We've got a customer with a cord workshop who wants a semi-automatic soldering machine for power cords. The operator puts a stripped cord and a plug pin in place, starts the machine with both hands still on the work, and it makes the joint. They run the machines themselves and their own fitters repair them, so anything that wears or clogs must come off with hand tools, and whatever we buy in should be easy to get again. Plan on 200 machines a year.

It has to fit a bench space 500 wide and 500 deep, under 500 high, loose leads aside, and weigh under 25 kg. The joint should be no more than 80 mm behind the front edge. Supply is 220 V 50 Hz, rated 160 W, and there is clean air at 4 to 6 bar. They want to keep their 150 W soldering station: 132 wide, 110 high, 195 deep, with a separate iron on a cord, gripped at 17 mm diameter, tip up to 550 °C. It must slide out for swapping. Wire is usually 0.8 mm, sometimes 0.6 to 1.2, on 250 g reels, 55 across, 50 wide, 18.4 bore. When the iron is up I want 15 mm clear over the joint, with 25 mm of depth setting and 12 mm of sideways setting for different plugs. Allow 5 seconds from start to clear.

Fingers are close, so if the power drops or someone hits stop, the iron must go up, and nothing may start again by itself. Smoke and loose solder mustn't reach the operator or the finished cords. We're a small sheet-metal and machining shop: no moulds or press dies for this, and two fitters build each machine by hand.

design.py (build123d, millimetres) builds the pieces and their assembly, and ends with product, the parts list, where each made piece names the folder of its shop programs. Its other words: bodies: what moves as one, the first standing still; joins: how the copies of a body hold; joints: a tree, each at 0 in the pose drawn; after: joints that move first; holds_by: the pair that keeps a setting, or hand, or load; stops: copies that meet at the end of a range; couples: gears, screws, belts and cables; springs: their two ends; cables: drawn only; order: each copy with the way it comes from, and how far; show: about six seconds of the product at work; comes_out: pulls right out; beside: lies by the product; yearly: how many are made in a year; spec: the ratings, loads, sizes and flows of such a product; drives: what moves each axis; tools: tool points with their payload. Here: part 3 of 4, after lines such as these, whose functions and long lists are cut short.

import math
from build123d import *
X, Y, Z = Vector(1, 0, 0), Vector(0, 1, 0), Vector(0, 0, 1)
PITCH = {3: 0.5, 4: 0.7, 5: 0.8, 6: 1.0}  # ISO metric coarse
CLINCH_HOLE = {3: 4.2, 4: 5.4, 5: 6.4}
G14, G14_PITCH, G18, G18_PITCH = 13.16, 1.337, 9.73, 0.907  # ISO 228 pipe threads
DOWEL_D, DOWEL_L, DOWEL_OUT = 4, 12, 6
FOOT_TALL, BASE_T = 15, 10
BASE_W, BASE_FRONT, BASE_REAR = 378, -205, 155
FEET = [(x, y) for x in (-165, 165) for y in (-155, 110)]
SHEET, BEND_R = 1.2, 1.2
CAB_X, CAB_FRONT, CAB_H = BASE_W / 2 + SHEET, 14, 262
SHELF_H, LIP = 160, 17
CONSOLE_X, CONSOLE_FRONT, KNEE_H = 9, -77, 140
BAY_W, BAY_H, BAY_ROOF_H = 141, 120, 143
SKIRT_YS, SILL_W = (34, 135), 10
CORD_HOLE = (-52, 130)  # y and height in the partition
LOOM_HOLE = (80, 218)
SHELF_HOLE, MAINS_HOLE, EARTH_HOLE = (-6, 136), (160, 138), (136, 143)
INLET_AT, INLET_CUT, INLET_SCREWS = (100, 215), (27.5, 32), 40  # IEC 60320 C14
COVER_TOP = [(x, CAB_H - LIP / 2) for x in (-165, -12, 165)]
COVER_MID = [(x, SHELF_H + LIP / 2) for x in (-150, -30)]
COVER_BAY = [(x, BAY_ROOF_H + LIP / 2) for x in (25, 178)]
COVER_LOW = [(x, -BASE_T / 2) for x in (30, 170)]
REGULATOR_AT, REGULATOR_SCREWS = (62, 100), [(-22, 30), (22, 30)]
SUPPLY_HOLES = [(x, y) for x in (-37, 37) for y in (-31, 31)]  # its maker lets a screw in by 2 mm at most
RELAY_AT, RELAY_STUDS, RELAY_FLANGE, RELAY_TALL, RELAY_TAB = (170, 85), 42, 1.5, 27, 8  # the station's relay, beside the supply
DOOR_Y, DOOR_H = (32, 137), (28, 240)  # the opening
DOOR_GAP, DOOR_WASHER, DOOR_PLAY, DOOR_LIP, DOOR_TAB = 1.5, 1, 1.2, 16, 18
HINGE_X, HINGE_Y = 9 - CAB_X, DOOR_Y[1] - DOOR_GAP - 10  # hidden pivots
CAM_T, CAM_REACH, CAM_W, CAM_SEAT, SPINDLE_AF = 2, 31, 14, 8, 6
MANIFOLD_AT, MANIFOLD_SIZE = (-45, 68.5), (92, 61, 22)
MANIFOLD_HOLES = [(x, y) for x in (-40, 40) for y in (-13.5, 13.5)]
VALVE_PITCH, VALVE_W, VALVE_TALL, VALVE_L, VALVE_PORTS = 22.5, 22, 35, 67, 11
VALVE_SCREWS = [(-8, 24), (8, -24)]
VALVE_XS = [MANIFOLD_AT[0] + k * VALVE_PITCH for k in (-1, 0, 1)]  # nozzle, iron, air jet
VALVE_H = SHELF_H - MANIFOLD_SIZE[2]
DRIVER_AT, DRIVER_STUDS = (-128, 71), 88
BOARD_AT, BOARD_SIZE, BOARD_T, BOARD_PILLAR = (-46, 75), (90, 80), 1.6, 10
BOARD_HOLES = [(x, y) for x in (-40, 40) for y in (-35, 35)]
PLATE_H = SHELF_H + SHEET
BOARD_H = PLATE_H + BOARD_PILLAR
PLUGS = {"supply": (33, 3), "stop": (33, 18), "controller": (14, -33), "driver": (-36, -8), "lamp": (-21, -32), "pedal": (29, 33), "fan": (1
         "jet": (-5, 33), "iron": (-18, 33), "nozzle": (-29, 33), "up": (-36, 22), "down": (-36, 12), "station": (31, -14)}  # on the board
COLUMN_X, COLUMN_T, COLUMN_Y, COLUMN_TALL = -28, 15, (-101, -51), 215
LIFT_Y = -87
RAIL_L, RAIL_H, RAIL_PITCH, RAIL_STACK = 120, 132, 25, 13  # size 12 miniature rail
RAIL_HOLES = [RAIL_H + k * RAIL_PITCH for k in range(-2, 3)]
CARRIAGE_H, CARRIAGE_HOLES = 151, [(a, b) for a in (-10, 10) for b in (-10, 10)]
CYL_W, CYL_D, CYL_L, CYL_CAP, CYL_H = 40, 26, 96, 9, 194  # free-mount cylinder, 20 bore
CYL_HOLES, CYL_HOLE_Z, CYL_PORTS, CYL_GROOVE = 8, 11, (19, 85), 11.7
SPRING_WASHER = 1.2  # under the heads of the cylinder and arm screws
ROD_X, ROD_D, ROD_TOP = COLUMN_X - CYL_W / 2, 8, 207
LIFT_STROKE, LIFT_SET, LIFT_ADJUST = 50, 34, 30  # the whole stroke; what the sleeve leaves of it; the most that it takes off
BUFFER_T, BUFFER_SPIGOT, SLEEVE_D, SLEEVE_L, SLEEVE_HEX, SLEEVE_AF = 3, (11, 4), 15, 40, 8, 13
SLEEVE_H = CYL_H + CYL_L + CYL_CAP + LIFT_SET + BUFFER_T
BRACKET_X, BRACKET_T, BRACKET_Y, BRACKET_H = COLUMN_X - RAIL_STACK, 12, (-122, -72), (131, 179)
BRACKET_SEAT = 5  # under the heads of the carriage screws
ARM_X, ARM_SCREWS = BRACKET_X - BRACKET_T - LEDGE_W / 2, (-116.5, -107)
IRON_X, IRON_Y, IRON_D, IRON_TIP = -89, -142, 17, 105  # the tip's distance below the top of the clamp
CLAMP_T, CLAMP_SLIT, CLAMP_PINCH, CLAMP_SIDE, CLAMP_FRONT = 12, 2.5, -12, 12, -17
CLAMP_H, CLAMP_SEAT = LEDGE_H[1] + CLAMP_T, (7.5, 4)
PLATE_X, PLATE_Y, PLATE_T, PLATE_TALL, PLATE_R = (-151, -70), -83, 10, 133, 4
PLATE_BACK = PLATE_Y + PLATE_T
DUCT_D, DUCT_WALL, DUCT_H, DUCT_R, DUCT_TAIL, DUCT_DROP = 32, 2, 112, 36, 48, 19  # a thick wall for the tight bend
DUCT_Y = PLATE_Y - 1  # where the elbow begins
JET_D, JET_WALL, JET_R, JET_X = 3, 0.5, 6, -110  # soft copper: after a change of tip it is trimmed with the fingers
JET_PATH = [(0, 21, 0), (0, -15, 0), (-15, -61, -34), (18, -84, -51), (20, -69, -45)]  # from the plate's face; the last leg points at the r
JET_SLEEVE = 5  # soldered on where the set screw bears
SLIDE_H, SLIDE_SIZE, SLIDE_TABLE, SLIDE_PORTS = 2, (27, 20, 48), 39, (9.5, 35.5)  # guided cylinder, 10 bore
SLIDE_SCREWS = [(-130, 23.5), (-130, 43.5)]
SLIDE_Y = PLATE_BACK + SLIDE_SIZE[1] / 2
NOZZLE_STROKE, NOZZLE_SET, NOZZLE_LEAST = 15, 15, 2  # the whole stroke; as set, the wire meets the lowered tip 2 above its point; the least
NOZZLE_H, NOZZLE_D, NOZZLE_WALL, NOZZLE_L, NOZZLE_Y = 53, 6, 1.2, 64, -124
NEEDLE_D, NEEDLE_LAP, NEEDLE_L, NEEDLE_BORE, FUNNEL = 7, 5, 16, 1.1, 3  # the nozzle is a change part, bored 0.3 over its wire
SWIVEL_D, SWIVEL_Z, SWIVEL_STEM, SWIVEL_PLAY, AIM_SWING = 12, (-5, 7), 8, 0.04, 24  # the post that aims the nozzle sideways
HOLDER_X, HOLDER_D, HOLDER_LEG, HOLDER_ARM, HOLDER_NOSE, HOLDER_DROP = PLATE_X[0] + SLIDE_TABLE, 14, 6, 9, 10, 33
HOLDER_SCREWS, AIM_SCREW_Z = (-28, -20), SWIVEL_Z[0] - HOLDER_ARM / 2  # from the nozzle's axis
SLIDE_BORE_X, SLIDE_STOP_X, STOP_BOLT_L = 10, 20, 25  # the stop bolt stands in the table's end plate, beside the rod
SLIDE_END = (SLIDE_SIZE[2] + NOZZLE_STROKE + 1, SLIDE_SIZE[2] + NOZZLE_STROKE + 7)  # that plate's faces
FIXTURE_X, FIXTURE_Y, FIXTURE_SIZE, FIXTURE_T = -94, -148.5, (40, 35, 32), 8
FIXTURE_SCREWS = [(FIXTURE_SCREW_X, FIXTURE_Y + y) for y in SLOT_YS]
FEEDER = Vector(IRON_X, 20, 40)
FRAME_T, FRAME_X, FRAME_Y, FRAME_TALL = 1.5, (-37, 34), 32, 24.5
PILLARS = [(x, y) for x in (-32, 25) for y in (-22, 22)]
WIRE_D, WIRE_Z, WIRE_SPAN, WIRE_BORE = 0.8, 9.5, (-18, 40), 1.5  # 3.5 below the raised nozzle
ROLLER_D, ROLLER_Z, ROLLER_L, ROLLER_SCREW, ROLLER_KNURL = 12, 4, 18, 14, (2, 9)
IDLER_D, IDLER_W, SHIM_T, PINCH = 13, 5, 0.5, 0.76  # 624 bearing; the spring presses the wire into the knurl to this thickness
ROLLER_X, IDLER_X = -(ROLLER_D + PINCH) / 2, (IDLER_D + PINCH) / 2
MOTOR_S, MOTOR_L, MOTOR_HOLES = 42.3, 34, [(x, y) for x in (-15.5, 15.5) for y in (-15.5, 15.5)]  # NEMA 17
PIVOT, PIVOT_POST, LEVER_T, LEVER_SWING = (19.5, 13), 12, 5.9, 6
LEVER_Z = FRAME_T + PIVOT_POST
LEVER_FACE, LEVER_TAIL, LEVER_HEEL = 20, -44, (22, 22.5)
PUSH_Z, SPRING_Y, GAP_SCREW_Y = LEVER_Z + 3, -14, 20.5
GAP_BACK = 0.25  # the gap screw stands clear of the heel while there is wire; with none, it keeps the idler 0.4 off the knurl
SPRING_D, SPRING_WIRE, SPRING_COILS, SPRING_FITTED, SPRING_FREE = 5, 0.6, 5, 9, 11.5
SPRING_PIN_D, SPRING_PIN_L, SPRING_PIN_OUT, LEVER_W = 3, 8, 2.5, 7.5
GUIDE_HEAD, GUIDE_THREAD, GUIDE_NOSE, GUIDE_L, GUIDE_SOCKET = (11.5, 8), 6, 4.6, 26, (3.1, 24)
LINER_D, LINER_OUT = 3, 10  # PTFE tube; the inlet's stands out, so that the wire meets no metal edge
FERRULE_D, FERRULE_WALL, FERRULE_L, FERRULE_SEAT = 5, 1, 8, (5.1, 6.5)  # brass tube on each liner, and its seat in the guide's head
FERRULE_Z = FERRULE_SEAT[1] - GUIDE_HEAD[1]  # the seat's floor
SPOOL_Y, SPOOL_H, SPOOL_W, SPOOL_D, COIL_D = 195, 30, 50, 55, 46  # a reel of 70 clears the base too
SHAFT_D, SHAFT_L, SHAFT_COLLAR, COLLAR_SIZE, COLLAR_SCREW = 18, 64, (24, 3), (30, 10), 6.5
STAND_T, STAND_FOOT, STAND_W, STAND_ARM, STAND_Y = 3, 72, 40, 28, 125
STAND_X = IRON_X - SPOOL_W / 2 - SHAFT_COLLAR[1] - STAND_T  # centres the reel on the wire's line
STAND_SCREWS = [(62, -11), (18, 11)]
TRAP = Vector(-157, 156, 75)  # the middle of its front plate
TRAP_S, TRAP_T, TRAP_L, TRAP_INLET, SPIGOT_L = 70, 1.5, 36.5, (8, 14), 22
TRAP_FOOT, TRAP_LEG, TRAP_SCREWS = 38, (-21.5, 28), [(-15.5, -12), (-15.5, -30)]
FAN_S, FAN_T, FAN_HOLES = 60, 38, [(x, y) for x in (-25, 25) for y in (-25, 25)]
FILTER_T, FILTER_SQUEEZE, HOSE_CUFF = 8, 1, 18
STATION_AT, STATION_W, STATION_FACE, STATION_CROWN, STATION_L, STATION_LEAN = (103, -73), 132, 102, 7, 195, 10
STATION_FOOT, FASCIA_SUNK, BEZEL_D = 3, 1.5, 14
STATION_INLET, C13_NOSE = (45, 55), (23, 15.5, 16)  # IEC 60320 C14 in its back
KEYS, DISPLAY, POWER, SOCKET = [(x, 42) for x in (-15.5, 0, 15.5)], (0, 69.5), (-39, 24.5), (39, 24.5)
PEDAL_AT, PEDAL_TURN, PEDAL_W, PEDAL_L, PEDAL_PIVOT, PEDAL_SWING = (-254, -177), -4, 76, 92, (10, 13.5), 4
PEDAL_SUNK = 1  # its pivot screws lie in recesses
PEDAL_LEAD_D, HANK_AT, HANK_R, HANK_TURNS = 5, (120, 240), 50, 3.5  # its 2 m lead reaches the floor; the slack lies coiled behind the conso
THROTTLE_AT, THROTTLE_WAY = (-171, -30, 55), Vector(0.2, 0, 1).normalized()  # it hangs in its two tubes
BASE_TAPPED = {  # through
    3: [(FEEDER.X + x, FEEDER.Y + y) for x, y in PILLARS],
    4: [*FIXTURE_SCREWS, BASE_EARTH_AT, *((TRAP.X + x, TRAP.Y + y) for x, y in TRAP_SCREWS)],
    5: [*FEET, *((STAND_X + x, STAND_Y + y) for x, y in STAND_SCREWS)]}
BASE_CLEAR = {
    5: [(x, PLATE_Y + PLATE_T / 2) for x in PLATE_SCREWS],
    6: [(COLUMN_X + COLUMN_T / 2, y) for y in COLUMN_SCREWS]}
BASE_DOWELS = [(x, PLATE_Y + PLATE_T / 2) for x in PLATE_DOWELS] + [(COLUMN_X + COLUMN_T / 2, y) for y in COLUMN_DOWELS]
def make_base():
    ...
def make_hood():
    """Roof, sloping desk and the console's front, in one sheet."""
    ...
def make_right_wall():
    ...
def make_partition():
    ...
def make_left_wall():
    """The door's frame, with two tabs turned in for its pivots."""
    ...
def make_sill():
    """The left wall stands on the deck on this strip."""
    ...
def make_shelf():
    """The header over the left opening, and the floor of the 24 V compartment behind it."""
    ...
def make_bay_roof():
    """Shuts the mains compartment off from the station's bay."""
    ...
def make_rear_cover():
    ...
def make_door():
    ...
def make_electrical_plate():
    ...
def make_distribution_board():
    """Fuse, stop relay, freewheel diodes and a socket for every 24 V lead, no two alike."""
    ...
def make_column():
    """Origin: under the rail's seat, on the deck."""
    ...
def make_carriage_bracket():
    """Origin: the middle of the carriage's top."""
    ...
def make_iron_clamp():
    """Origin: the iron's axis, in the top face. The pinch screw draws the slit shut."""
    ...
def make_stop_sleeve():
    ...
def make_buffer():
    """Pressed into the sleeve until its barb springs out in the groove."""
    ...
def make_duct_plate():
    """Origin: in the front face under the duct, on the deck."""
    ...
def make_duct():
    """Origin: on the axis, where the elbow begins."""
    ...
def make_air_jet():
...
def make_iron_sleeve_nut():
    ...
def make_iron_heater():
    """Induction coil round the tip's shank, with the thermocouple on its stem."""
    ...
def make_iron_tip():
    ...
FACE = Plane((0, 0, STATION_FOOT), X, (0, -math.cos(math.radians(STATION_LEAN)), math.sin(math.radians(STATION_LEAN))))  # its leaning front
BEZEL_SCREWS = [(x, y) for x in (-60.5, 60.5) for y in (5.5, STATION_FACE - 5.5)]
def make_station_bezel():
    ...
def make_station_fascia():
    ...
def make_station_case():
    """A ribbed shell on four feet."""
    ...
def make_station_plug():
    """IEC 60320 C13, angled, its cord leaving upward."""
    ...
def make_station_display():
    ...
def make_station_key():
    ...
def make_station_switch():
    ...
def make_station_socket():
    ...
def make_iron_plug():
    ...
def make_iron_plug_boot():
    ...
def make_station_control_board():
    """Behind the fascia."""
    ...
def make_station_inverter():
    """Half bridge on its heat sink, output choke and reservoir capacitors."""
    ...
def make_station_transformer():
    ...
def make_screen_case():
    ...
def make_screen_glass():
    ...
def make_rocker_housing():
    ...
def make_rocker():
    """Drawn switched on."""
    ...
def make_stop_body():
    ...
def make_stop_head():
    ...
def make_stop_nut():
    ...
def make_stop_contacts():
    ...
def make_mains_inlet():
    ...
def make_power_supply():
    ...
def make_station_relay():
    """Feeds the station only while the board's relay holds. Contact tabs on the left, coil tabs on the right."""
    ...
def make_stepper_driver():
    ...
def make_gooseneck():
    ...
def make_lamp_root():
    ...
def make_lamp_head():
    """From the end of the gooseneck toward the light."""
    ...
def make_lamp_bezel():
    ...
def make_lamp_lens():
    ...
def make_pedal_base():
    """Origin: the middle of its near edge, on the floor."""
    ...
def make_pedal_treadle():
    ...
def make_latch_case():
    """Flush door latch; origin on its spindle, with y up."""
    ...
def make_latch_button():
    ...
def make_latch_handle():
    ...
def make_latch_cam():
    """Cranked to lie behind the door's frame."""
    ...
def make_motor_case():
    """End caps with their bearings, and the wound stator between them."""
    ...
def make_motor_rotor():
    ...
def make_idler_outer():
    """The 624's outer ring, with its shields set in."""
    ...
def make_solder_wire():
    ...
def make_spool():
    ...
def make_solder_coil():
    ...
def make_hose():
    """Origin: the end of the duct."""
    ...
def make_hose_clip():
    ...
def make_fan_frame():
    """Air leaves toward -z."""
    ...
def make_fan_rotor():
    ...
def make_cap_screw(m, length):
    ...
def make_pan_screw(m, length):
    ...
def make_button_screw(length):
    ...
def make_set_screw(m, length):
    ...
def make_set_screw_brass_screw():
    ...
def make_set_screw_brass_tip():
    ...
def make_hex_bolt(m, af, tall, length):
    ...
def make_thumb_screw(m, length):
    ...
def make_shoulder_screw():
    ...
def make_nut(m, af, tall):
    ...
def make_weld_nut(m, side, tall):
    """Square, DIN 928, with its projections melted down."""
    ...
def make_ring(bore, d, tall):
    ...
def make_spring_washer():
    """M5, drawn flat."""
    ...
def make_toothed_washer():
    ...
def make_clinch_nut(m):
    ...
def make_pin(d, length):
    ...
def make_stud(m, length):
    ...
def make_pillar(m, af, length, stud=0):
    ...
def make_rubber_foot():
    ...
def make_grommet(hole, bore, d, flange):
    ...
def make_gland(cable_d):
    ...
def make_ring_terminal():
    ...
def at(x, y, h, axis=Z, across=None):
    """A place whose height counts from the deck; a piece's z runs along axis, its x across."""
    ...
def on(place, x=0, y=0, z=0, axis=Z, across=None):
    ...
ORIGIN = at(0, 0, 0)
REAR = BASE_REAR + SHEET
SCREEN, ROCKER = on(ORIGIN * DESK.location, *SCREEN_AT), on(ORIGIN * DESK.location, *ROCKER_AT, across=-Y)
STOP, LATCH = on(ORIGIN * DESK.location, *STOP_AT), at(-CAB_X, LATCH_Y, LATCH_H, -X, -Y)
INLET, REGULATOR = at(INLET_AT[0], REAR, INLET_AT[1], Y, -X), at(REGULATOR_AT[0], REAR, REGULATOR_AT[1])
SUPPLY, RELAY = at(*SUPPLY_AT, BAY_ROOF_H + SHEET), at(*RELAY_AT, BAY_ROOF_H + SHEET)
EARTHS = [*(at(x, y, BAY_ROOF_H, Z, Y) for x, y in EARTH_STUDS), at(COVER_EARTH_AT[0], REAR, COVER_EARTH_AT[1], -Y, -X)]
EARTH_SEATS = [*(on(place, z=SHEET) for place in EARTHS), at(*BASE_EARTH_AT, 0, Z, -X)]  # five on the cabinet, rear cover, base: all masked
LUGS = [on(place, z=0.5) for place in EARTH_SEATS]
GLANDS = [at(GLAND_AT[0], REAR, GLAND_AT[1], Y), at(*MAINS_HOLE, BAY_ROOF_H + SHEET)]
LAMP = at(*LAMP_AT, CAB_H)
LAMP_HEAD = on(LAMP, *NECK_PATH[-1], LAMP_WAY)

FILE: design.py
PIVOTS = [at(HINGE_X, HINGE_Y, DOOR_H[0]), at(HINGE_X, HINGE_Y, DOOR_H[1], -Z)]
MANIFOLD, BOARD, DRIVER = at(*MANIFOLD_AT, SHELF_H), at(*BOARD_AT, BOARD_H), at(*DRIVER_AT, PLATE_H + SHEET)
VALVES = [at(x, MANIFOLD_AT[1], VALVE_H) for x in VALVE_XS]
OUTLETS = [[on(valve, 0, y, -VALVE_TALL, -Z) for y in (-VALVE_PORTS, VALVE_PORTS)] for valve in VALVES]
AT_REST, OPENS = 0, 1  # a valve's outlets: the front one has air while its coil is dead, the rear one while it is live
LEFT_END, RIGHT_END = ([on(MANIFOLD, side * MANIFOLD_SIZE[0] / 2, y, -MANIFOLD_SIZE[2] / 2, X * side) for y in MANIFOLD_PORTS] for side in (-1, 1))
REGULATOR_PORTS = [on(REGULATOR, side * 20, REGULATOR_OUT, 0, X * side) for side in (-1, 1)]
CYLINDER, SLEEVE, IRON = at(ROD_X, LIFT_Y, CYL_H), at(ROD_X, LIFT_Y, SLEEVE_H), at(IRON_X, IRON_Y, CLAMP_H)
REEDS = [on(CYLINDER, side * CYL_GROOVE, CYL_D / 2 - 2.5, CYL_PORTS[1] - 8 - drop) for side, drop in ((-1, 0), (1, LIFT_SET))]
LIFT_THROTTLES = [on(CYLINDER, -CYL_W / 2, 0, z, -X, leg) for z, leg in zip(CYL_PORTS, (Y, (0, 0.5, -1)))]
SLIDE, HOLDER = at(PLATE_X[0], PLATE_BACK, SLIDE_H), at(IRON_X, SLIDE_Y, NOZZLE_H)
SLIDE_THROTTLES = [on(SLIDE, 0, SLIDE_SIZE[1] / 2, z, -X, leg) for z, leg in zip(SLIDE_PORTS, (Y, (0, 1, -0.7)))]
AIM_SCREW = on(HOLDER, (SWIVEL_STEM - SWIVEL_PLAY) / 2, 0, AIM_SCREW_Z, X)
NOZZLE_STOP = on(SLIDE, SLIDE_STOP_X, SLIDE_SIZE[1] / 2, SLIDE_SIZE[2] + NOZZLE_SET + STOP_BOLT_L)
THROTTLE, UNION = at(*THROTTLE_AT, THROTTLE_WAY, -X), at(JET_X, PLATE_Y + JET_PATH[0][1] - UNION_GRIP, DUCT_H, Y, -X)
FRAME = at(*FEEDER)
MOTOR, IDLER = on(FRAME, ROLLER_X), on(FRAME, IDLER_X, 0, LEVER_Z - SHIM_T - IDLER_W)
GUIDES = [on(FRAME, 0, side * FRAME_Y, WIRE_Z, Y * -side, Z) for side in (-1, 1)]
SPRING = on(FRAME, LEVER_FACE, SPRING_Y, PUSH_Z, X)
SHAFT = at(STAND_X + STAND_T, SPOOL_Y, SPOOL_H, X, Z)
SPOOL, COLLAR = on(SHAFT, z=SHAFT_COLLAR[1] + 0.2), on(SHAFT, z=SHAFT_COLLAR[1] + SPOOL_W + 0.4)
BOX = at(*TRAP)
LID, FAN, SPIGOT_AT = on(BOX, y=TRAP_L + FAN_T, axis=Y), on(BOX, y=TRAP_L + FAN_T, axis=-Y), on(BOX, TRAP_INLET[0], 0, TRAP_INLET[1], -Y)
KNOB = on(BOX, DRAWER_X[0], *KNOB_AT, -X)
HOSE = at(IRON_X, DUCT_Y + DUCT_TAIL, DUCT_H)
STATION = at(*STATION_AT, 0)
STATION_PLUG = on(STATION, STATION_INLET[0], STATION_L, STATION_INLET[1], -Y)
FASCIA = on(STATION * FACE.location, z=-FASCIA_SUNK)
PEDAL = Pos(*PEDAL_AT) * Rot(0, 0, PEDAL_TURN)


def leg_end(throttle):
    return on(throttle, FLOW_LEG, 0, FLOW_LEG_Z, X)


if __name__ == "__main__":
    base, hood, left_wall, right_wall, partition = make_base(), make_hood(), make_left_wall(), make_right_wall(), make_partition()
    sill, shelf, bay_roof, rear_cover, door = make_sill(), make_shelf(), make_bay_roof(), make_rear_cover(), make_door()
    electrical_plate, board = make_electrical_plate(), make_distribution_board()
    column, bracket, clamp, sleeve, buffer = make_column(), make_carriage_bracket(), make_iron_clamp(), make_stop_sleeve(), make_buffer()
    duct_plate, duct, air_jet, holder, fixture = make_duct_plate(), make_duct(), make_air_jet(), make_nozzle_holder(), make_fixture()

    nozzle_tube, nozzle_tip, swivel, jet_sleeve, guide = make_nozzle_tube(), make_nozzle_tip(), make_nozzle_swivel(), make_jet_sleeve(), make_wire_guide()
    frame, lever, roller, pinch_screw, spring = make_feeder_frame(), make_pinch_lever(), make_drive_roller(), make_pinch_screw(), make_pinch_spring()
    stand, shaft, collar = make_spool_stand(), make_spool_shaft(), make_spool_collar()
    trap_stand, trap_box, spigot, trap_lid, pad = make_trap_stand(), make_trap_box(), make_trap_spigot(), make_trap_lid(), make_filter_pad()
    drawer, spring_washer, ferrule = make_dross_drawer(), make_spring_washer(), make_liner_ferrule()
    foot, foot_washer, dowel, carriage_cap, reed = make_rubber_foot(), make_ring(5.3, 12.6, 1), make_pin(DOWEL_D, DOWEL_L), make_carriage_cap(), make_reed_switch()
    stem_4, body_4, collar_4 = make_flow_valve_stem(), make_flow_valve_body(4), make_release_collar(4)
    stem_6, body_6, collar_6 = make_flow_valve_stem(), make_flow_valve_body(6), make_release_collar(6)
    valve_body, valve_cap, valve_coil, sunk_head = make_valve_body(), make_valve_cap(), make_valve_coil(), make_sunk_head()
    fitting_4, fitting_6, fitting_8 = (make_fitting(G14, 14, d) for d in (4, 6, 8))
    small_plug, silencer, key, clip = make_port_plug(G18), make_silencer(), make_station_key(), make_hose_clip()
    small_grommet, large_grommet, shoulder_screw = make_grommet(5, 3, 8, 1.5), make_grommet(20, 15, 25, 2), make_shoulder_screw()
    long_pillar, standoff, stud = make_pillar(3, 5.5, FEEDER.Z, 6), make_ring(3, CLINCH_HOLE[3], BOARD_PILLAR), make_stud(3, 8)
    earth_stud, toothed_washer, ring_terminal = make_stud(4, 8), make_toothed_washer(), make_ring_terminal()
    clinch_3, clinch_4, clinch_5 = (make_clinch_nut(m) for m in (3, 4, 5))
    nut_3, nut_4, nut_5, nut_6, thin_nut_6 = make_nut(3, 5.5, 2.4), make_nut(4, 7, 3.2), make_nut(5, 8, 4.7), make_nut(6, 10, 5.2), make_nut(6, 10, 3)
    washer_4, nylon_washer, shim = make_ring(4.3, 9, 0.8), make_ring(5.3, 10, DOOR_WASHER), make_ring(4, 8, SHIM_T)
    wide_washer_3, weld_nut_4, gland_nut, thumb_screw = make_ring(3.2, 9, 0.8), make_weld_nut(4, 7, 3.5), make_nut(12, 18, 6), make_thumb_screw(3, 10)
    cap_3x6, cap_3x8, cap_3x10, cap_3x25, cap_3x40 = (make_cap_screw(3, length) for length in (6, 8, 10, 25, 40))
    cap_4x16, cap_4x30, cap_5x10, cap_5x20, cap_5x50 = (make_cap_screw(*size) for size in ((4, 16), (4, 30), (5, 10), (5, 20), (5, 50)))
    cap_4x10, cap_5x25, cap_6x16, cap_6x20, set_3x4 = make_cap_screw(4, 10), make_cap_screw(5, 25), make_cap_screw(6, 16), make_cap_screw(6, 20), make_set_screw(3, 4)
    pan_3x4, pan_3x5, pan_3x6 = (make_pan_screw(3, length) for length in (4, 5, 6))
    pan_4x6, pan_4x8, pan_4x45, pan_5x12 = make_pan_screw(4, 6), make_pan_screw(4, 8), make_pan_screw(4, 45), make_pan_screw(5, 12)

    assembly = Compound(children=[
        ORIGIN * base,  # Base-1
        *[at(x, y, -BASE_T) * foot for x, y in FEET],  # Foot
        *[at(x, y, -BASE_T - 4.2) * foot_washer for x, y in FEET],  # Foot washer
        *[at(x, y, -BASE_T - 4.2, -Z) * pan_5x12 for x, y in FEET],  # Foot screw
        *[at(x, y, DOWEL_OUT - DOWEL_L) * dowel for x, y in BASE_DOWELS],  # Dowel

        at(COLUMN_X, LIFT_Y, 0) * column,  # Column-1
        *[at(x, y, -BASE_T, -Z) * cap_6x20 for x, y in BASE_CLEAR[6]],  # Column screw
        at(COLUMN_X, LIFT_Y, RAIL_H, -X, Z) * make_rail(),  # Rail-1
        *[at(COLUMN_X - 3.5, LIFT_Y, h, -X) * cap_3x8 for h in RAIL_HOLES],  # Rail screw
        at(COLUMN_X, LIFT_Y, CARRIAGE_H, -X, Z) * make_carriage(),  # Carriage-1
        *[at(COLUMN_X, LIFT_Y, CARRIAGE_H, -X, way) * carriage_cap for way in (Z, -Z)],  # Carriage cap
        at(BRACKET_X, LIFT_Y, CARRIAGE_H) * bracket,  # Carriage bracket-1
        *[at(BRACKET_X - BRACKET_SEAT, LIFT_Y + y, CARRIAGE_H + z, -X) * cap_3x8 for y, z in CARRIAGE_HOLES],  # Carriage screw
        CYLINDER * make_lift_cylinder(),  # Lift cylinder-1
        CYLINDER * make_lift_rod(),  # Lift rod-1
        *[on(CYLINDER, -CYL_W / 2, y, CYL_HOLE_Z, -X) * spring_washer for y in (-CYL_HOLES, CYL_HOLES)],  # Cylinder washer
        *[on(CYLINDER, -CYL_W / 2 - SPRING_WASHER, y, CYL_HOLE_Z, -X) * cap_5x50 for y in (-CYL_HOLES, CYL_HOLES)],  # Cylinder screw
        at(ROD_X, LIFT_Y, BRACKET_H[1]) * nut_6,  # Rod nut-1
        SLEEVE * sleeve,  # Stop sleeve-1
        SLEEVE * buffer,  # Buffer-1
        on(SLEEVE, z=SLEEVE_L) * nut_6,  # Sleeve locknut-1
        *[place * reed for place in REEDS],  # Reed switch
        *[place * stem_4 for place in LIFT_THROTTLES],  # Lift flow valve needle
        *[place * body_4 for place in LIFT_THROTTLES],  # Lift flow valve
        *[leg_end(place) * collar_4 for place in LIFT_THROTTLES],  # Lift flow valve collar
        IRON * clamp,  # Iron clamp-1
        *[at(ARM_X, y, CLAMP_H) * spring_washer for y in ARM_SCREWS],  # Arm washer
        *[at(ARM_X, y, CLAMP_H + SPRING_WASHER) * cap_5x25 for y in ARM_SCREWS],  # Arm screw
        on(IRON, CLAMP_SEAT[1] - CLAMP_SIDE, CLAMP_PINCH, -CLAMP_T / 2, -X) * cap_4x16,  # Clamp screw-1
        IRON * make_iron_handle(),  # Iron handle-1
        IRON * make_iron_grip(),  # Iron grip-1
        IRON * make_iron_cap(),  # Iron cap-1
        on(IRON, z=HANDLE_TOP) * make_strain_relief(),  # Strain relief-1
        IRON * make_iron_heater(),  # Iron heater-1
        IRON * make_iron_ring_nut(),  # Iron ring nut-1
        IRON * make_iron_barrel(),  # Iron barrel-1
        IRON * make_iron_sleeve_nut(),  # Iron sleeve nut-1
        IRON * make_iron_tip(),  # Iron tip-1

        at(IRON_X, PLATE_Y, 0) * duct_plate,  # Duct plate-1
        *[at(x, y, -BASE_T, -Z) * cap_5x20 for x, y in BASE_CLEAR[5]],  # Duct plate screw
        at(IRON_X, DUCT_Y, DUCT_H) * duct,  # Duct-1
        at(IRON_X, PLATE_Y + PLATE_T / 2, DUCT_H + DUCT_D / 2 + 5) * make_set_screw(4, 5),  # Duct set screw-1
        at(JET_X, PLATE_Y, DUCT_H) * air_jet,  # Air jet-1
        at(JET_X, PLATE_BACK, DUCT_H, -Y) * jet_sleeve,  # Jet sleeve-1
        at(JET_X, PLATE_Y + PLATE_T / 2, DUCT_H + JET_SLEEVE / 2 + 10) * make_set_screw(4, 10),  # Jet set screw-1
        UNION * make_jet_union(),  # Jet union-1
        THROTTLE * make_throttle_body(),  # Jet throttle-1
        on(THROTTLE, 5.5, axis=X) * make_throttle_needle(),  # Jet throttle needle-1
        *[on(THROTTLE, z=18 * side, axis=Z * side) * collar_4 for side in (-1, 1)],  # Jet throttle collar
        SLIDE * make_nozzle_cylinder(),  # Nozzle cylinder-1
        SLIDE * make_nozzle_table(),  # Nozzle table-1
        *[at(x, PLATE_BACK + SLIDE_SIZE[1], h, Y) * cap_3x25 for x, h in SLIDE_SCREWS],  # Nozzle cylinder screw
        *[place * stem_6 for place in SLIDE_THROTTLES],  # Nozzle flow valve needle
        *[place * body_6 for place in SLIDE_THROTTLES],  # Nozzle flow valve
        *[leg_end(place) * collar_6 for place in SLIDE_THROTTLES],  # Nozzle flow valve collar
        HOLDER * holder,  # Nozzle holder-1
        *[at(HOLDER_X + HOLDER_LEG, SLIDE_Y, NOZZLE_H + z, X) * cap_3x10 for z in HOLDER_SCREWS],  # Holder screw
        HOLDER * swivel,  # Nozzle swivel-1
        AIM_SCREW * make_set_screw_brass_screw(),  # Aim screw-1
        AIM_SCREW * make_set_screw_brass_tip(),  # Aim screw tip-1
        on(HOLDER, z=NOZZLE_D / 2 + 4) * set_3x4,  # Nozzle set screw-1
        at(IRON_X, NOZZLE_Y, NOZZLE_H, Y) * nozzle_tube,  # Nozzle tube-1
        at(IRON_X, NOZZLE_Y + NEEDLE_LAP, NOZZLE_H, -Y) * nozzle_tip,  # Nozzle tip-1
        NOZZLE_STOP * make_hex_bolt(5, 8, 3.5, STOP_BOLT_L),  # Nozzle stop-1
        on(SLIDE, SLIDE_STOP_X, SLIDE_SIZE[1] / 2, SLIDE_END[1]) * nut_5,  # Nozzle stop locknut-1
        at(FIXTURE_X, FIXTURE_Y, 0) * fixture,  # Fixture-1
        *[at(x, y, FIXTURE_T) * washer_4 for x, y in FIXTURE_SCREWS],  # Fixture washer
        *[at(x, y, FIXTURE_T + 0.8) * cap_4x16 for x, y in FIXTURE_SCREWS],  # Fixture screw

        *[at(x, y, 0) * long_pillar for x, y in BASE_TAPPED[3]],  # Feeder pillar
        FRAME * frame,  # Feeder frame-1
        *[on(FRAME, x, y, FRAME_T) * cap_3x6 for x, y in PILLARS],  # Feeder screw
        MOTOR * make_motor_case(),  # Feed motor-1
        MOTOR * make_motor_rotor(),  # Feed motor shaft-1
        *[on(MOTOR, x, y, FRAME_T) * pan_3x5 for x, y in MOTOR_HOLES],  # Motor screw
        on(MOTOR, z=ROLLER_Z) * roller,  # Drive roller-1
        on(MOTOR, 0, ROLLER_D / 2, ROLLER_Z + ROLLER_SCREW, Y) * set_3x4,  # Roller set screw-1
        on(FRAME, *PIVOT, FRAME_T) * make_pillar(4, 7, PIVOT_POST, 6),  # Lever post-1
        on(FRAME, *PIVOT, 0, -Z) * nut_4,  # Lever post nut-1
        on(FRAME, *PIVOT, LEVER_Z) * shoulder_screw,  # Lever pivot-1
        on(FRAME, z=LEVER_Z) * lever,  # Pinch lever-1
        IDLER * make_ring(4, 6.9, IDLER_W),  # Idler inner ring-1
        IDLER * make_idler_outer(),  # Idler-1
        *[on(IDLER, z=z) * shim for z in (IDLER_W, -SHIM_T)],  # Idler shim
        on(IDLER, z=-SHIM_T, axis=-Z) * make_button_screw(12),  # Idler screw-1
        on(SPRING, z=SPRING_PIN_OUT - SPRING_PIN_L) * make_pin(SPRING_PIN_D, SPRING_PIN_L),  # Spring pin-1
        SPRING * spring,  # Pinch spring-1
        on(SPRING, z=SPRING_FITTED) * pinch_screw,  # Pinch screw-1
        on(FRAME, FRAME_X[1], SPRING_Y, PUSH_Z, X) * make_nut(5, 8, 2.7),  # Pinch locknut-1
        on(FRAME, FRAME_X[1] - FRAME_T, SPRING_Y, PUSH_Z, -X) * clinch_5,  # Pinch nut-1
        on(FRAME, FRAME_X[1] - FRAME_T, GAP_SCREW_Y, PUSH_Z, -X) * clinch_3,  # Gap nut-1
        on(FRAME, LEVER_HEEL[0] + GAP_BACK + 16, GAP_SCREW_Y, PUSH_Z, X) * make_set_screw(3, 16),  # Gap screw-1
        on(FRAME, FRAME_X[1], GAP_SCREW_Y, PUSH_Z, X) * nut_3,  # Gap locknut-1
        *[place * guide for place in GUIDES],  # Wire guide
        *[on(place, z=FRAME_T) * thin_nut_6 for place in GUIDES],  # Guide nut
        on(GUIDES[1], z=-GUIDE_HEAD[1] - LINER_OUT) * make_ring(WIRE_BORE, LINER_D, GUIDE_SOCKET[1] + LINER_OUT),  # Inlet liner-1
        *[on(place, z=FERRULE_Z, axis=-Z) * ferrule for place in GUIDES],  # Liner ferrule
        *[on(place, FERRULE_D / 2 + 10, 0, -GUIDE_HEAD[1] / 2, X) * thumb_screw for place in GUIDES],  # Tube thumb screw
        on(FRAME, 0, WIRE_SPAN[0], WIRE_Z, Y) * make_solder_wire(),  # Solder wire-1
        at(STAND_X, STAND_Y, 0) * stand,  # Spool stand-1
        *[at(STAND_X + x, STAND_Y + y, STAND_T) * cap_5x10 for x, y in STAND_SCREWS],  # Stand screw
        SHAFT * shaft,  # Spool shaft-1
        on(SHAFT, z=-STAND_T, axis=-Z) * cap_6x16,  # Shaft screw-1
        SPOOL * make_spool(),  # Spool-1
        SPOOL * make_solder_coil(),  # Solder coil-1
        COLLAR * collar,  # Spool collar-1
        on(COLLAR, (SHAFT_D - 0.1) / 2 + 10, 0, COLLAR_SCREW, X) * thumb_screw,  # Collar thumb screw-1

        BOX * trap_stand,  # Trap stand-1
        BOX * trap_box,  # Trap box-1
        SPIGOT_AT * spigot,  # Trap spigot-1
        *[on(BOX, x, TRAP_L - TRAP_T, z, -Y) * clinch_4 for x, z in FAN_HOLES],  # Trap nut
        *[on(BOX, x, y, TRAP_T - TRAP.Z) * cap_4x10 for x, y in TRAP_SCREWS],  # Trap screw
        BOX * drawer,  # Dross drawer-1
        on(KNOB, z=-SHEET, axis=-Z) * clinch_3,  # Knob nut-1
        KNOB * make_thumb_screw(3, 6),  # Drawer knob-1
        on(BOX, y=DRAWER_Y[1] - SHEET, axis=-Y) * pad,  # Filter pad-1
        FAN * make_fan_frame(),  # Fan-1
        FAN * make_fan_rotor(),  # Fan rotor-1
        LID * trap_lid,  # Trap lid-1
        *[on(LID, x, y, SHEET) * pan_4x45 for x, y in FAN_HOLES],  # Fan screw
        HOSE * make_hose(),  # Hose-1
        *[place * clip for place in (on(HOSE, y=-HOSE_CUFF / 2, axis=Y, across=-Z), on(SPIGOT_AT, z=SPIGOT_L - HOSE_CUFF / 2, across=Y))],  # Hose clip

        ORIGIN * hood,  # Hood-1
        at(-CAB_X, 0, 0) * left_wall,  # Left wall-1
        at(BASE_W / 2, 0, 0) * right_wall,  # Right wall-1
        at(CONSOLE_X, 0, 0) * partition,  # Partition-1
        at(-BASE_W / 2, CAB_FRONT, 0) * sill,  # Sill-1
        ORIGIN * shelf,  # Shelf-1
        at(0, 0, BAY_ROOF_H) * bay_roof,  # Bay roof-1
        *[at(side * CAB_X, y, -BASE_T / 2, X * side) * pan_4x6 for side in (-1, 1) for y in SKIRT_YS],  # Skirt screw
        at(0, BASE_REAR, 0) * rear_cover,  # Rear cover-1
        *[at(x, BASE_REAR - SHEET, h, -Y) * clinch_4 for x, h in COVER_TOP + COVER_MID + COVER_BAY],  # Cover nut
        *[at(x, REAR, h, Y) * pan_4x6 for x, h in COVER_TOP + COVER_MID + COVER_BAY + COVER_LOW],  # Cover screw
        at(*EARTH_HOLE, BAY_ROOF_H + SHEET) * small_grommet,  # Small grommet-1
        *[place * large_grommet for place in (at(CONSOLE_X + SHEET, *CORD_HOLE, X), at(CONSOLE_X + SHEET, *LOOM_HOLE, X), at(*SHELF_HOLE, PLATE_H))],  # Large grommet
        at(-CAB_X, 0, 0) * door,  # Door-1
        *[place * shoulder_screw for place in PIVOTS],  # Door pivot
        *[place * nylon_washer for place in PIVOTS],  # Door washer
        *[on(place, z=-SHEET, axis=-Z) * weld_nut_4 for place in PIVOTS],  # Pivot nut
        LATCH * make_latch_case(),  # Latch-1
        LATCH * make_latch_button(),  # Latch button-1
        LATCH * make_latch_handle(),  # Latch handle-1
        LATCH * make_latch_cam(),  # Latch cam-1
        on(LATCH, z=-CAM_SEAT - CAM_T, axis=-Z) * pan_4x8,  # Cam screw-1

        at(0, 0, PLATE_H) * electrical_plate,  # Electrical plate-1
        *[on(MANIFOLD, x, y, 2 * SHEET) * clinch_4 for x, y in MANIFOLD_HOLES],  # Manifold nut
        *[on(BOARD, x, y, -BOARD_PILLAR) * standoff for x, y in BOARD_HOLES],  # Board standoff
        BOARD * board,  # Distribution board-1
        *[on(BOARD, x, y, BOARD_T) * cap_3x6 for x, y in BOARD_HOLES],  # Board screw
        DRIVER * make_stepper_driver(),  # Stepper driver-1
        *[on(DRIVER, 0, side * DRIVER_STUDS / 2, -SHEET) * stud for side in (-1, 1)],  # Driver stud
        *[on(DRIVER, 0, side * DRIVER_STUDS / 2, 2.5) * nut_3 for side in (-1, 1)],  # Driver nut
        MANIFOLD * make_manifold(),  # Manifold-1
        *[on(MANIFOLD, x, y, -MANIFOLD_SIZE[2], -Z) * cap_4x30 for x, y in MANIFOLD_HOLES],  # Manifold screw
        *[place * valve_body for place in VALVES],  # Valve
        *[place * valve_cap for place in VALVES],  # Valve cap
        *[place * valve_coil for place in VALVES],  # Valve coil
        *[on(place, x, -VALVE_L / 2 - 3, z, -Y) * sunk_head for place in VALVES for x, z in VALVE_CAP_SCREWS],  # Valve cap screw
        *[on(place, x, y, -VALVE_TALL, -Z) * cap_3x40 for place in VALVES for x, y in VALVE_SCREWS],  # Valve screw
        *[place * fitting_6 for place in OUTLETS[0]],  # Nozzle fitting
        *[place * fitting_4 for place in (*OUTLETS[1], OUTLETS[2][OPENS])],  # Small fitting
        OUTLETS[2][AT_REST] * make_port_plug(G14),  # Outlet plug-1
        LEFT_END[1] * make_supply_elbow(),  # Supply fitting-1
        *[place * small_plug for place in (LEFT_END[0], LEFT_END[2], RIGHT_END[1])],  # Manifold plug
        *[place * silencer for place in (RIGHT_END[0], RIGHT_END[2])],  # Silencer
        REGULATOR * make_regulator_head(),  # Regulator-1
        REGULATOR * make_regulator_bowl(),  # Regulator bowl-1
        REGULATOR * make_regulator_gauge(),  # Regulator gauge-1
        *[place * fitting_8 for place in REGULATOR_PORTS],  # Regulator fitting
        *[on(REGULATOR, x, -SHEET, z, -Y) * clinch_4 for x, z in REGULATOR_SCREWS],  # Regulator nut
        *[on(REGULATOR, x, 2, z, Y) * pan_4x6 for x, z in REGULATOR_SCREWS],  # Regulator screw

        SCREEN * make_screen_case(),  # Touchscreen PLC-1
        SCREEN * make_screen_glass(),  # Screen glass-1
        ROCKER * make_rocker_housing(),  # Mains switch-1
        ROCKER * make_rocker(),  # Mains switch rocker-1
        STOP * make_stop_body(),  # Stop button-1
        STOP * make_stop_head(),  # Stop button head-1
        on(STOP, z=-SHEET, axis=-Z) * make_stop_nut(),  # Stop button nut-1
        STOP * make_stop_contacts(),  # Stop contacts-1
        INLET * make_mains_inlet(),  # Mains inlet-1
        *[on(INLET, side * INLET_SCREWS / 2, 0, -SHEET, -Z) * clinch_3 for side in (-1, 1)],  # Inlet nut
        *[on(INLET, side * INLET_SCREWS / 2, 0, 3) * pan_3x6 for side in (-1, 1)],  # Inlet screw
        SUPPLY * make_power_supply(),  # Power supply-1
        *[on(SUPPLY, x, y, -SHEET, -Z) * wide_washer_3 for x, y in SUPPLY_HOLES],  # Supply washer
        *[on(SUPPLY, x, y, -SHEET - 0.8, -Z) * pan_3x4 for x, y in SUPPLY_HOLES],  # Supply screw
        RELAY * make_station_relay(),  # Station relay-1
        *[on(RELAY, 0, side * RELAY_STUDS / 2, -SHEET) * stud for side in (-1, 1)],  # Relay stud
        *[on(RELAY, 0, side * RELAY_STUDS / 2, RELAY_FLANGE) * nut_3 for side in (-1, 1)],  # Relay nut
        *[place * earth_stud for place in EARTHS],  # Earth stud
        *[place * toothed_washer for place in EARTH_SEATS],  # Toothed washer
        *[place * ring_terminal for place in LUGS],  # Earth terminal
        *[on(place, z=0.8) * nut_4 for place in LUGS[:-1]],  # Earth nut
        on(LUGS[-1], z=0.8) * pan_4x8,  # Earth screw-1
        GLANDS[0] * make_gland(5),  # Pedal gland-1
        GLANDS[1] * make_gland(6),  # Cord gland-1
        *[on(place, z=-SHEET, axis=-Z) * gland_nut for place in GLANDS],  # Gland nut
        LAMP * make_lamp_root(),  # Lamp root-1
        LAMP * make_gooseneck(),  # Gooseneck-1
        LAMP_HEAD * make_lamp_head(),  # Lamp head-1
        LAMP_HEAD * make_lamp_bezel(),  # Lamp bezel-1
        LAMP_HEAD * make_lamp_lens(),  # Lamp lens-1
        on(LAMP, z=-SHEET, axis=-Z) * make_weld_nut(8, 14, 7.4),  # Lamp nut-1

        STATION * make_station_case(),  # Station case-1
        STATION * make_station_bezel(),  # Station bezel-1
        STATION * make_station_fascia(),  # Station fascia-1
        *[on(STATION * FACE.location, x, y, -2.5) * sunk_head for x, y in BEZEL_SCREWS],  # Bezel screw
        on(FASCIA, *DISPLAY) * make_station_display(),  # Station display-1
        *[on(FASCIA, x, y) * key for x, y in KEYS],  # Station key
        on(FASCIA, *POWER) * make_station_switch(),  # Station switch-1
        on(FASCIA, *SOCKET) * make_station_socket(),  # Station socket-1
        STATION * FACE.location * make_station_control_board(),  # Station control board-1
        STATION * make_station_inverter(),  # Station inverter-1
        STATION * make_station_transformer(),  # Station transformer-1

        STATION_PLUG * make_station_plug(),  # Station plug-1
        on(FASCIA, *SOCKET) * make_iron_plug(),  # Iron plug-1
        on(FASCIA, *SOCKET) * make_iron_plug_boot(),  # Iron plug boot-1
        PEDAL * make_pedal_base(),  # Pedal base-1
        PEDAL * make_pedal_treadle(),  # Pedal treadle-1
        *[on(PEDAL, side * (PEDAL_W / 2 - PEDAL_SUNK), *PEDAL_PIVOT, X * side) * sunk_head for side in (-1, 1)],  # Pedal screw
    ])


# ---------------------------------------------------------------- the product

def spot(place, x=0, y=0, z=0):
    return [round(v, 3) for v in (place * Pos(x, y, z)).position]


def way(place, axis=Z):
    return [round(v, 4) for v in (place * Pos(axis)).position - place.position]


def copies(name, *numbers):
    """Name-1 to Name-n, or the numbers given."""
    return [f"{name}-{k}" for k in (numbers if len(numbers) > 1 else range(1, numbers[0] + 1))]


def each(*names):
    return [f"{name}-1" for name in names]


def made(name, material, finish, **more):
    return {name: {"folder": name.lower().replace(" ", "_"), "material": material, "finish": finish, **more}}


def standard(size, *names, finish="stainless steel"):
    return {name: {"bought": size, "finish": finish} for name in names}


def unit(bought, *parts):
    """A bought unit, from its parts: name, material, finish, grams and threads."""
    return {name: {"bought": bought, "material": material, "finish": finish, "grams": grams, **({"threads": threads} if threads else {})} for name, material, finish, grams, *threads in parts}


def male(d, z0, z1, pitch=None):
    return {"male": True, "d": d, "pitch": pitch or PITCH[d], "from": [0, 0, z0], "to": [0, 0, z1]}


def female(d, start, axis, depth, pitch=None):
    return {"male": False, "d": d, "pitch": pitch or PITCH[d], "from": list(start), "to": list(Vector(start) + axis * depth)}


def put(names, axis=None, travel=0, **more):
    return {"put": [names] if isinstance(names, str) else names, **({"from": list(axis), "travel": travel} if axis else {}), **more}


def group(name, *steps):
    return {"group": name, "steps": list(steps)}


def end(place, z=0, out=True, body="frame"):
    """Where a cable leaves a terminal along the place's z, or enters it."""
    return [body, spot(place, z=z), way(place, Z if out else -Z)]


def cable(d, finish, *points, cores=None):
    """Its points are ends, or (x, y, height) on the frame. A grey lead has two cores unless it says more."""
    return {"d": d, "finish": finish, **({"cores": cores or 2} if cores or finish == GREY else {}), "through": [p if isinstance(p, list) else ["frame", spot(ORIGIN, *p[:3]), *map(list, p[3:])] for p in points]}


def along(place, path, steps, body="frame"):
    return [[body, spot(place, *path @ (k / steps)), way(place, path % (k / steps))] for k in range(steps + 1)]


def hank():
    """The coiled slack of the pedal's lead, clockwise from the far side of its top turn down to the bench."""
    angles = range(0, round(360 * HANK_TURNS) + 1, 60)
    return [end(on(Pos(*HANK_AT, PEDAL_LEAD_D * (0.5 + HANK_TURNS - angle / 360)) * Rot(0, 0, -angle), y=HANK_R, axis=X)) for angle in angles]


def plug(name, out=True):
    return end(on(BOARD, *PLUGS[name], BOARD_T), out=out)


def down_shelf(x, y):
    return SHELF_HOLE[0] + x, SHELF_HOLE[1] + y, SHELF_H, -Z


def across_partition(y, h, axis):
    return CONSOLE_X, LOOM_HOLE[0] + y, LOOM_HOLE[1] + h, axis


def lug(k, out=True):
    return [end(on(LUGS[k], x, 0, 2, X), out=out) for x in ((12, 18) if out else (18, 12))]


def terminal(k, out=True):
    """On the power supply: L, N, earth, minus, plus."""
    return end(on(SUPPLY, 41, -33.25 + 9.5 * k, 19.5), out=out)


def outlet(valve, port):
    return [end(OUTLETS[valve][port], z) for z in (0, FITTING_TALL + 1)]


def inlet(throttle):
    return [end(leg_end(throttle), z, False) for z in (3, -10)]


PAINT, BLACK, DARK, TEAL, BLUE = "#bcc2bf paint", "black plastic", "#2b2e30 plastic", "#14786e plastic", "#1f4fa8 plastic"
STEEL, ALLOY, STAINLESS, TURNING = "steel DC01", "aluminium 6061-T6", "stainless steel 304", "free-cutting steel 11SMnPb30"
LIFT_THROTTLE, SLIDE_THROTTLE = (f"elbow flow control valve M5, meter-out, {d} mm tube" for d in (4, 6))

PIECES = {
    **made("Base", "mild steel S235", PAINT),
    **{k: v for name in ("Hood", "Left wall", "Right wall", "Partition", "Sill", "Shelf", "Bay roof", "Rear cover", "Door") for k, v in made(name, STEEL, PAINT).items()},
    **made("Electrical plate", "galvanised steel DX51D", "zinc steel"),
    **made("Distribution board", "FR4", "green plastic"),
    **{k: v for name in ("Column", "Carriage bracket", "Iron clamp", "Duct plate", "Fixture", "Pinch lever", "Spool shaft", "Spool collar") for k, v in made(name, ALLOY, "aluminium").items()},
    **made("Nozzle holder", ALLOY, "aluminium"),
    **made("Stop sleeve", TURNING, "nickel"),
    **made("Buffer", "acetal (POM)", "white plastic"),
    **made("Duct", STAINLESS, "stainless steel"),
    **made("Air jet", "copper", "copper"),
    **made("Jet sleeve", "brass C360", "brass"),
    **made("Nozzle swivel", STAINLESS, "stainless steel"),
    **made("Nozzle tube", STAINLESS, "stainless steel"),
    **made("Nozzle tip", STAINLESS, "stainless steel"),
    **made("Feeder frame", STEEL, "nickel"),
    **made("Drive roller", "case-hardening steel 16MnCr5", "steel"),
    **made("Pinch screw", TURNING, "nickel"),
    **made("Pinch spring", "spring steel", "steel"),
    **made("Wire guide", "brass C360", "brass"),
    **made("Liner ferrule", "brass C260", "brass"),
    **{k: v for name in ("Spool stand", "Trap stand", "Trap box", "Trap spigot", "Trap lid", "Dross drawer") for k, v in made(name, "mild steel S235", "black paint").items()},
    **made("Filter pad", "foam", "black rubber"),

    **unit("profile rail and carriage miniature 12, long, 120 long, 3.72 kN", ("Rail", "bearing steel", "ground steel", 78),
           ("Carriage", "bearing steel", "ground steel", 48, *(female(3, (x, y, RAIL_STACK), -Z, 3.5) for x, y in CARRIAGE_HOLES)), ("Carriage cap", "acetal", "#1d6b4a plastic", 3)),
    **unit("free-mount air cylinder, double-acting, 20 bore, 50 stroke, through rod, magnetic piston, 7 bar",
           ("Lift cylinder", "aluminium", "aluminium", 215, *(female(5, (-CYL_W / 2, 0, z), X, 4.5) for z in CYL_PORTS)),
           ("Lift rod", "stainless steel 304", "chrome", 85, male(6, ROD_LOW, -5), male(6, ROD_SHOULDER, ROD_TOP))),
    **unit("reed switch for a 4 mm cylinder groove, with its clamp, 24 V 40 mA", ("Reed switch", "pa6", BLACK, 2)),
    **unit(LIFT_THROTTLE, ("Lift flow valve needle", "brass", "brass", 7, male(5, 0, -3.5)), ("Lift flow valve", "pbt", BLACK, 2), ("Lift flow valve collar", "acetal", BLUE, 0.2)),
    **unit(SLIDE_THROTTLE, ("Nozzle flow valve needle", "brass", "brass", 7, male(5, 0, -3.5)), ("Nozzle flow valve", "pbt", BLACK, 2), ("Nozzle flow valve collar", "acetal", BLUE, 0.2)),
    **unit("in-line throttle valve, 4 mm tube", ("Jet throttle", "pbt", BLACK, 6), ("Jet throttle needle", "brass", "brass", 4), ("Jet throttle collar", "acetal", BLUE, 0.2)),
    **unit("push-in elbow union, 4 to 3 mm tube", ("Jet union", "pbt", BLACK, 3)),
    **unit("compact slide air cylinder with linear guide, double-acting, 10 bore, 15 stroke, M5 hole in its end plate, 7 bar",
           ("Nozzle cylinder", "aluminium", "aluminium", 80, *(female(5, (0, SLIDE_SIZE[1] / 2, z), X, 4) for z in SLIDE_PORTS)),
           ("Nozzle table", "aluminium", "aluminium", 40, *(female(3, (SLIDE_TABLE, SLIDE_SIZE[1] / 2, NOZZLE_H + z - SLIDE_H), -X, 5) for z in HOLDER_SCREWS),
            female(5, (SLIDE_STOP_X, SLIDE_SIZE[1] / 2, SLIDE_END[1]), -Z, SLIDE_END[1] - SLIDE_END[0]))),
    **unit("handle of a high-frequency soldering iron, 150 W", ("Iron handle", "pa6, glass-filled", "#33393b plastic", 22, male(14, -CLAMP_T - 0.2, -24, 1)),
           ("Iron grip", "silicone", "black rubber", 5), ("Iron cap", "pa6", TEAL, 2), ("Strain relief", "silicone", "black rubber", 3)),
    **unit("induction heater 48 V 150 W with thermocouple, sleeve and tip, for a soldering iron", ("Iron heater", "ceramic", "white ceramic", 9),
           ("Iron ring nut", "bakelite", BLACK, 5, female(14, (0, 0, -CLAMP_T - 0.2), -Z, 12.8, 1)), ("Iron barrel", "stainless steel 304", "stainless steel", 14),
           ("Iron sleeve nut", "bakelite", BLACK, 3), ("Iron tip", "copper, iron-plated", "steel", 6)),
    **unit("NEMA stepper motor 17, 42 x 34, D shaft 5, 0.26 N m, 1.3 A", ("Feed motor", "laminated steel", "black paint", 165, *(female(3, (x, y, 0), -Z, 4.5) for x, y in MOTOR_HOLES)),
           ("Feed motor shaft", "stainless steel 303", "ground steel", 55)),
    **unit("solder wire 0.8 mm, flux-cored", ("Solder wire", "tin", "tin", 0.3)),
    **unit("PTFE tube 3 x 1.5, cut to length", ("Inlet liner", "ptfe", "white plastic", 0.4)),
    **unit("reel of solder wire 0.8 mm, 250 g", ("Spool", "ps", "#e0c020 plastic", 18), ("Solder coil", "tin", "tin", 250)),
    **unit("high-pressure fan with guide vanes and brushless motor, 60 x 60 x 38, 24 V 18 W, 105 m3/h, 820 Pa", ("Fan", "pbt, glass-filled", BLACK, 85), ("Fan rotor", "pbt, glass-filled", "dark grey plastic", 45)),
    **unit("corrugated fume hose 32 mm, with cuffs", ("Hose", "rubber EPDM", BLACK, 45)),
    **unit("worm-drive hose clip 25-40", ("Hose clip", "stainless steel 304", "stainless steel", 14)),
    **unit("manifold for three 5/2 valves, G1/8", ("Manifold", "aluminium", "aluminium", 290,
           *(female(G18, (side * MANIFOLD_SIZE[0] / 2, y, -MANIFOLD_SIZE[2] / 2), X * -side, 7, G18_PITCH) for side in (-1, 1) for y in MANIFOLD_PORTS),
           *(female(3, (k * VALVE_PITCH + x, y, -MANIFOLD_SIZE[2]), Z, 6) for k in (-1, 0, 1) for x, y in VALVE_SCREWS))),
    **unit("5/2 solenoid valve, spring return, G1/4, 24 V 3 W, 8 bar", ("Valve", "aluminium", "aluminium", 120, *(female(G14, (0, y, -VALVE_TALL), Z, 9, G14_PITCH) for y in (-VALVE_PORTS, VALVE_PORTS))),
           ("Valve cap", "pa6", BLACK, 8), ("Valve coil", "pa6", BLACK, 85), ("Valve cap screw", "steel", "zinc steel", 0.2)),
    **{k: v for name, d in (("Small fitting", 4), ("Nozzle fitting", 6), ("Regulator fitting", 8))
       for k, v in unit(f"straight push-in fitting G1/4, {d} mm tube", (name, "brass", "nickel", 15, male(G14, 0, -6, G14_PITCH))).items()},
    **unit("push-in elbow G1/8, 8 mm tube", ("Supply fitting", "brass", "nickel", 22, male(G18, 0, -6, G18_PITCH))),
    **unit("screw plug G1/4 with sealing ring", ("Outlet plug", "brass", "nickel", 10, male(G14, 0, -6, G14_PITCH))),
    **unit("screw plug G1/8 with sealing ring", ("Manifold plug", "brass", "nickel", 5, male(G18, 0, -6, G18_PITCH))),
    **unit("flat sintered silencer G1/8", ("Silencer", "brass", "brass", 6, male(G18, 0, -6, G18_PITCH))),
    **unit("filter-regulator G1/4 with gauge and bracket, 0.5 to 8.5 bar",
           ("Regulator", "aluminium", "dark grey paint", 190, *(female(G14, (side * 20, REGULATOR_OUT, 0), X * -side, 9, G14_PITCH) for side in (-1, 1))),
           ("Regulator bowl", "pc", "clear", 20), ("Regulator gauge", "steel", "black paint", 50)),
    **unit("3.5 inch touchscreen with built-in PLC, transistor outputs, 24 V 5 W", ("Touchscreen PLC", "abs", DARK, 190), ("Screen glass", "glass", "#4a4c4c plastic", 12)),
    **unit("red illuminated mains rocker switch, 2-pole, 16 A 230 V, for a 28.5 x 22 cut-out", ("Mains switch", "pa66", BLACK, 11), ("Mains switch rocker", "pc", "#e01810 plastic", 4)),
    **unit("latching emergency stop for a 22 mm hole, with two clip-on NC contact blocks, 240 V 3 A", ("Stop button", "pa6", BLACK, 14, male(22, -13, -0.5, 1.5)), ("Stop button head", "pa6", "red plastic", 9),
           ("Stop button nut", "pa6", "grey plastic", 4, female(22, (0, 0, 0), Z, 6, 1.5)), ("Stop contacts", "pa6", "grey plastic", 28)),
    **unit("IEC C14 mains inlet with fuse T2A, 250 V 10 A", ("Mains inlet", "pa66", BLACK, 18)),
    **unit("enclosed power supply, 230 V to 24 V 3.2 A, 75 W, 99 x 97 x 30", ("Power supply", "aluminium", "aluminium", 250, *(female(3, (x, y, 0), Z, 4) for x, y in SUPPLY_HOLES))),
    **unit("microstepping driver, 9 to 42 V, 4 A peak", ("Stepper driver", "aluminium", "black paint", 150)),
    **unit("power relay with screw flange and tabs, 24 V 1 W coil, one NO contact 16 A 250 V, reinforced insulation", ("Station relay", "pbt", BLACK, 35)),
    **unit("toothed lock washer M4, DIN 6797 A", ("Toothed washer", "spring steel", "zinc steel", 0.12)),
    **unit("insulated ring terminal M4, 1.5 mm2", ("Earth terminal", "copper", "tin", 1)),
    **unit("gooseneck LED lamp 24 V 3 W, M8 x 1 stud", ("Lamp root", "brass", "chrome", 8, male(8, 0, -10, 1)), ("Gooseneck", "steel", "chrome", 60),
           ("Lamp head", "aluminium", "aluminium", 38), ("Lamp bezel", "aluminium", "aluminium", 6), ("Lamp lens", "acrylic", "#3a3d3c plastic", 4)),
    **unit("high-frequency soldering station 205H, 220 V 150 W, to 550 C, with thermal fuse", ("Station case", "aluminium", "#232526 paint", 600), ("Station bezel", "abs", "#4a4d50 plastic", 45),
           ("Station fascia", "abs", "#b9bab0 plastic", 25), ("Bezel screw", "steel", "blackened steel", 0.2), ("Station display", "acrylic", "#5a0d0d plastic", 3), ("Station key", "silicone", TEAL, 0.6),
           ("Station switch", "pa66", BLACK, 4), ("Station socket", "zinc", "nickel", 12, male(16, 2, 8, 1)), ("Station control board", "FR4", "green plastic", 45),
           ("Station inverter", "FR4", "green plastic", 260), ("Station transformer", "laminated steel", "steel", 1400)),
    **unit("IEC C13 connector, angled, moulded on its cord, 250 V 10 A", ("Station plug", "pvc", BLACK, 25)),
    **unit("circular plug GX16, 5-pole, keyed", ("Iron plug", "zinc", "nickel", 18, female(16, (0, 0, 3), Z, 5, 1)), ("Iron plug boot", "pvc", "black rubber", 2)),
    **unit("foot switch, momentary, sprung, 10 A 250 V, 76 x 92", ("Pedal base", "abs", "#5f6970 plastic", 90), ("Pedal treadle", "abs", "#6c757c plastic", 40),
           ("Pedal screw", "steel", "zinc steel", 0.2)),
    **unit("flush door latch with push button, quarter turn", ("Latch", "zinc", "chrome", 55), ("Latch button", "abs", "red plastic", 1),
           ("Latch handle", "zinc", "chrome", 14, female(4, (0, 0, 0.2 - CAM_SEAT - CAM_T), Z, 8.8))),
    **unit("cranked cam for a quarter-turn latch, 6 mm square", ("Latch cam", "steel", "zinc steel", 9)),
    **unit("tapered rubber machine foot 30 x 15 with steel washer, for M5", ("Foot", "rubber", "black rubber", 10), ("Foot washer", "zinc steel", "zinc steel", 0.8)),
    **{k: v for name, hole, bore, grams in (("Small grommet", 5, 3, 0.2), ("Large grommet", 20, 15, 1.9))
       for k, v in unit(f"rubber grommet for a {hole} mm hole, {hole} x {bore}, 1.5 mm panel", (name, "rubber", "light grey rubber", grams)).items()},
    **unit("large or penny washer ISO7093 M3, 9 x 0.8, zinc steel", ("Supply washer", "mild steel", "zinc steel", 0.35)),
    **unit("square weld nut M8 x 1, DIN 928, unplated", ("Lamp nut", "mild steel S235", PAINT, 8, female(8, (0, 0, 0), Z, 7.4, 1))),
    **unit("square weld nut M4, DIN 928, unplated", ("Pivot nut", "mild steel S235", PAINT, 1, female(4, (0, 0, 0), Z, 3.5))),
    **{k: v for name in ("Cylinder washer", "Arm washer") for k, v in unit("spring lock washer M5, DIN 127 B", (name, "stainless spring steel 301", "stainless steel", 0.4)).items()},
    **unit("set screw with brass tip M4 x 6, socket 2", ("Aim screw", "steel, 45H", "black steel", 0.3, male(4, 0.9, 6)), ("Aim screw tip", "brass", "brass", 0.046)),
    **unit("knurled thumb screw M3 x 6, with collar, head 12 x 7.5", ("Drawer knob", "stainless steel 303", "stainless steel", 3.7, male(3, 0, -6))),
    **{k: v for name in ("Lever pivot", "Door pivot") for k, v in unit("shoulder screw 5 x 6, M4, 12.9", (name, "alloy steel 12.9", "blackened steel", 3.4, male(4, -2, -8))).items()},
    **unit("brass pillar M3 x 40, male-female, 5.5 hexagon", ("Feeder pillar", "brass", "brass", 9, male(3, 0, -6), female(3, (0, 0, FEEDER.Z), -Z, 7.5))),
    **unit("steel pillar M4 x 12, male-female, 7 hexagon", ("Lever post", "steel", "nickel", 4, male(4, 0, -6), female(4, (0, 0, PIVOT_POST), -Z, 10))),
    **unit("shim ring 4 x 8 x 0.5, steel, DIN 988", ("Idler shim", "steel", "steel", 0.15)),
    **{k: v for name in ("Tube thumb screw", "Collar thumb screw")
       for k, v in unit("knurled thumb screw M3 x 10, with collar, head 12 x 7.5", (name, "stainless steel 303", "stainless steel", 4, male(3, 0, -10))).items()},

    **standard("BEARING 624", "Idler", "Idler inner ring", finish="ground steel"),
    **standard("ISO2338 4x12", "Dowel"), **standard("ISO2338 3x8", "Spring pin"), **standard("ISO4017 M5x25", "Nozzle stop"), **standard("ISO7380 M4x12", "Idler screw"),
    **standard("ISO4762 M3x6", "Feeder screw", "Board screw"), **standard("ISO4762 M3x8", "Rail screw", "Carriage screw"), **standard("ISO4762 M3x10", "Holder screw"),
    **standard("ISO4762 M3x25", "Nozzle cylinder screw"), **standard("ISO4762 M3x40", "Valve screw"), **standard("ISO4762 M4x16", "Clamp screw", "Fixture screw"),
    **standard("ISO4762 M4x30", "Manifold screw"), **standard("ISO4762 M5x10", "Stand screw"), **standard("ISO4762 M5x20", "Duct plate screw"),
    **standard("ISO4762 M4x10", "Trap screw"), **standard("ISO4762 M5x25", "Arm screw"),
    **standard("ISO4762 M5x50", "Cylinder screw"), **standard("ISO4762 M6x16", "Shaft screw"), **standard("ISO4762 M6x20", "Column screw"),
    **standard("ISO7045 M3x4", "Supply screw"), **standard("ISO7045 M3x5", "Motor screw"), **standard("ISO7045 M3x6", "Inlet screw"), **standard("ISO7045 M4x6", "Skirt screw", "Cover screw", "Regulator screw"),
    **standard("ISO7045 M4x8", "Earth screw", "Cam screw"), **standard("ISO7045 M4x45", "Fan screw"), **standard("ISO7045 M5x12", "Foot screw"),
    **standard("ISO4026 M3x4", "Nozzle set screw", "Roller set screw"), **standard("ISO4026 M3x16", "Gap screw"), **standard("ISO4026 M4x5", "Duct set screw"),
    **standard("ISO4026 M4x10", "Jet set screw"),
    **standard("ISO4032 M3", "Gap locknut", "Driver nut", "Relay nut"), **standard("ISO4032 M4", "Lever post nut", "Earth nut"), **standard("ISO4032 M5", "Nozzle stop locknut"),
    **standard("ISO4032 M6", "Rod nut", "Sleeve locknut"), **standard("ISO4035 M5", "Pinch locknut"), **standard("ISO4035 M6", "Guide nut"), **standard("ISO4035 M12x1.5", "Gland nut"),
    **standard("ISO7089 M4", "Fixture washer"), **standard("NYLON M5", "Door washer", finish="white plastic"), **standard("GLAND M12", "Pedal gland", "Cord gland", finish=BLACK),
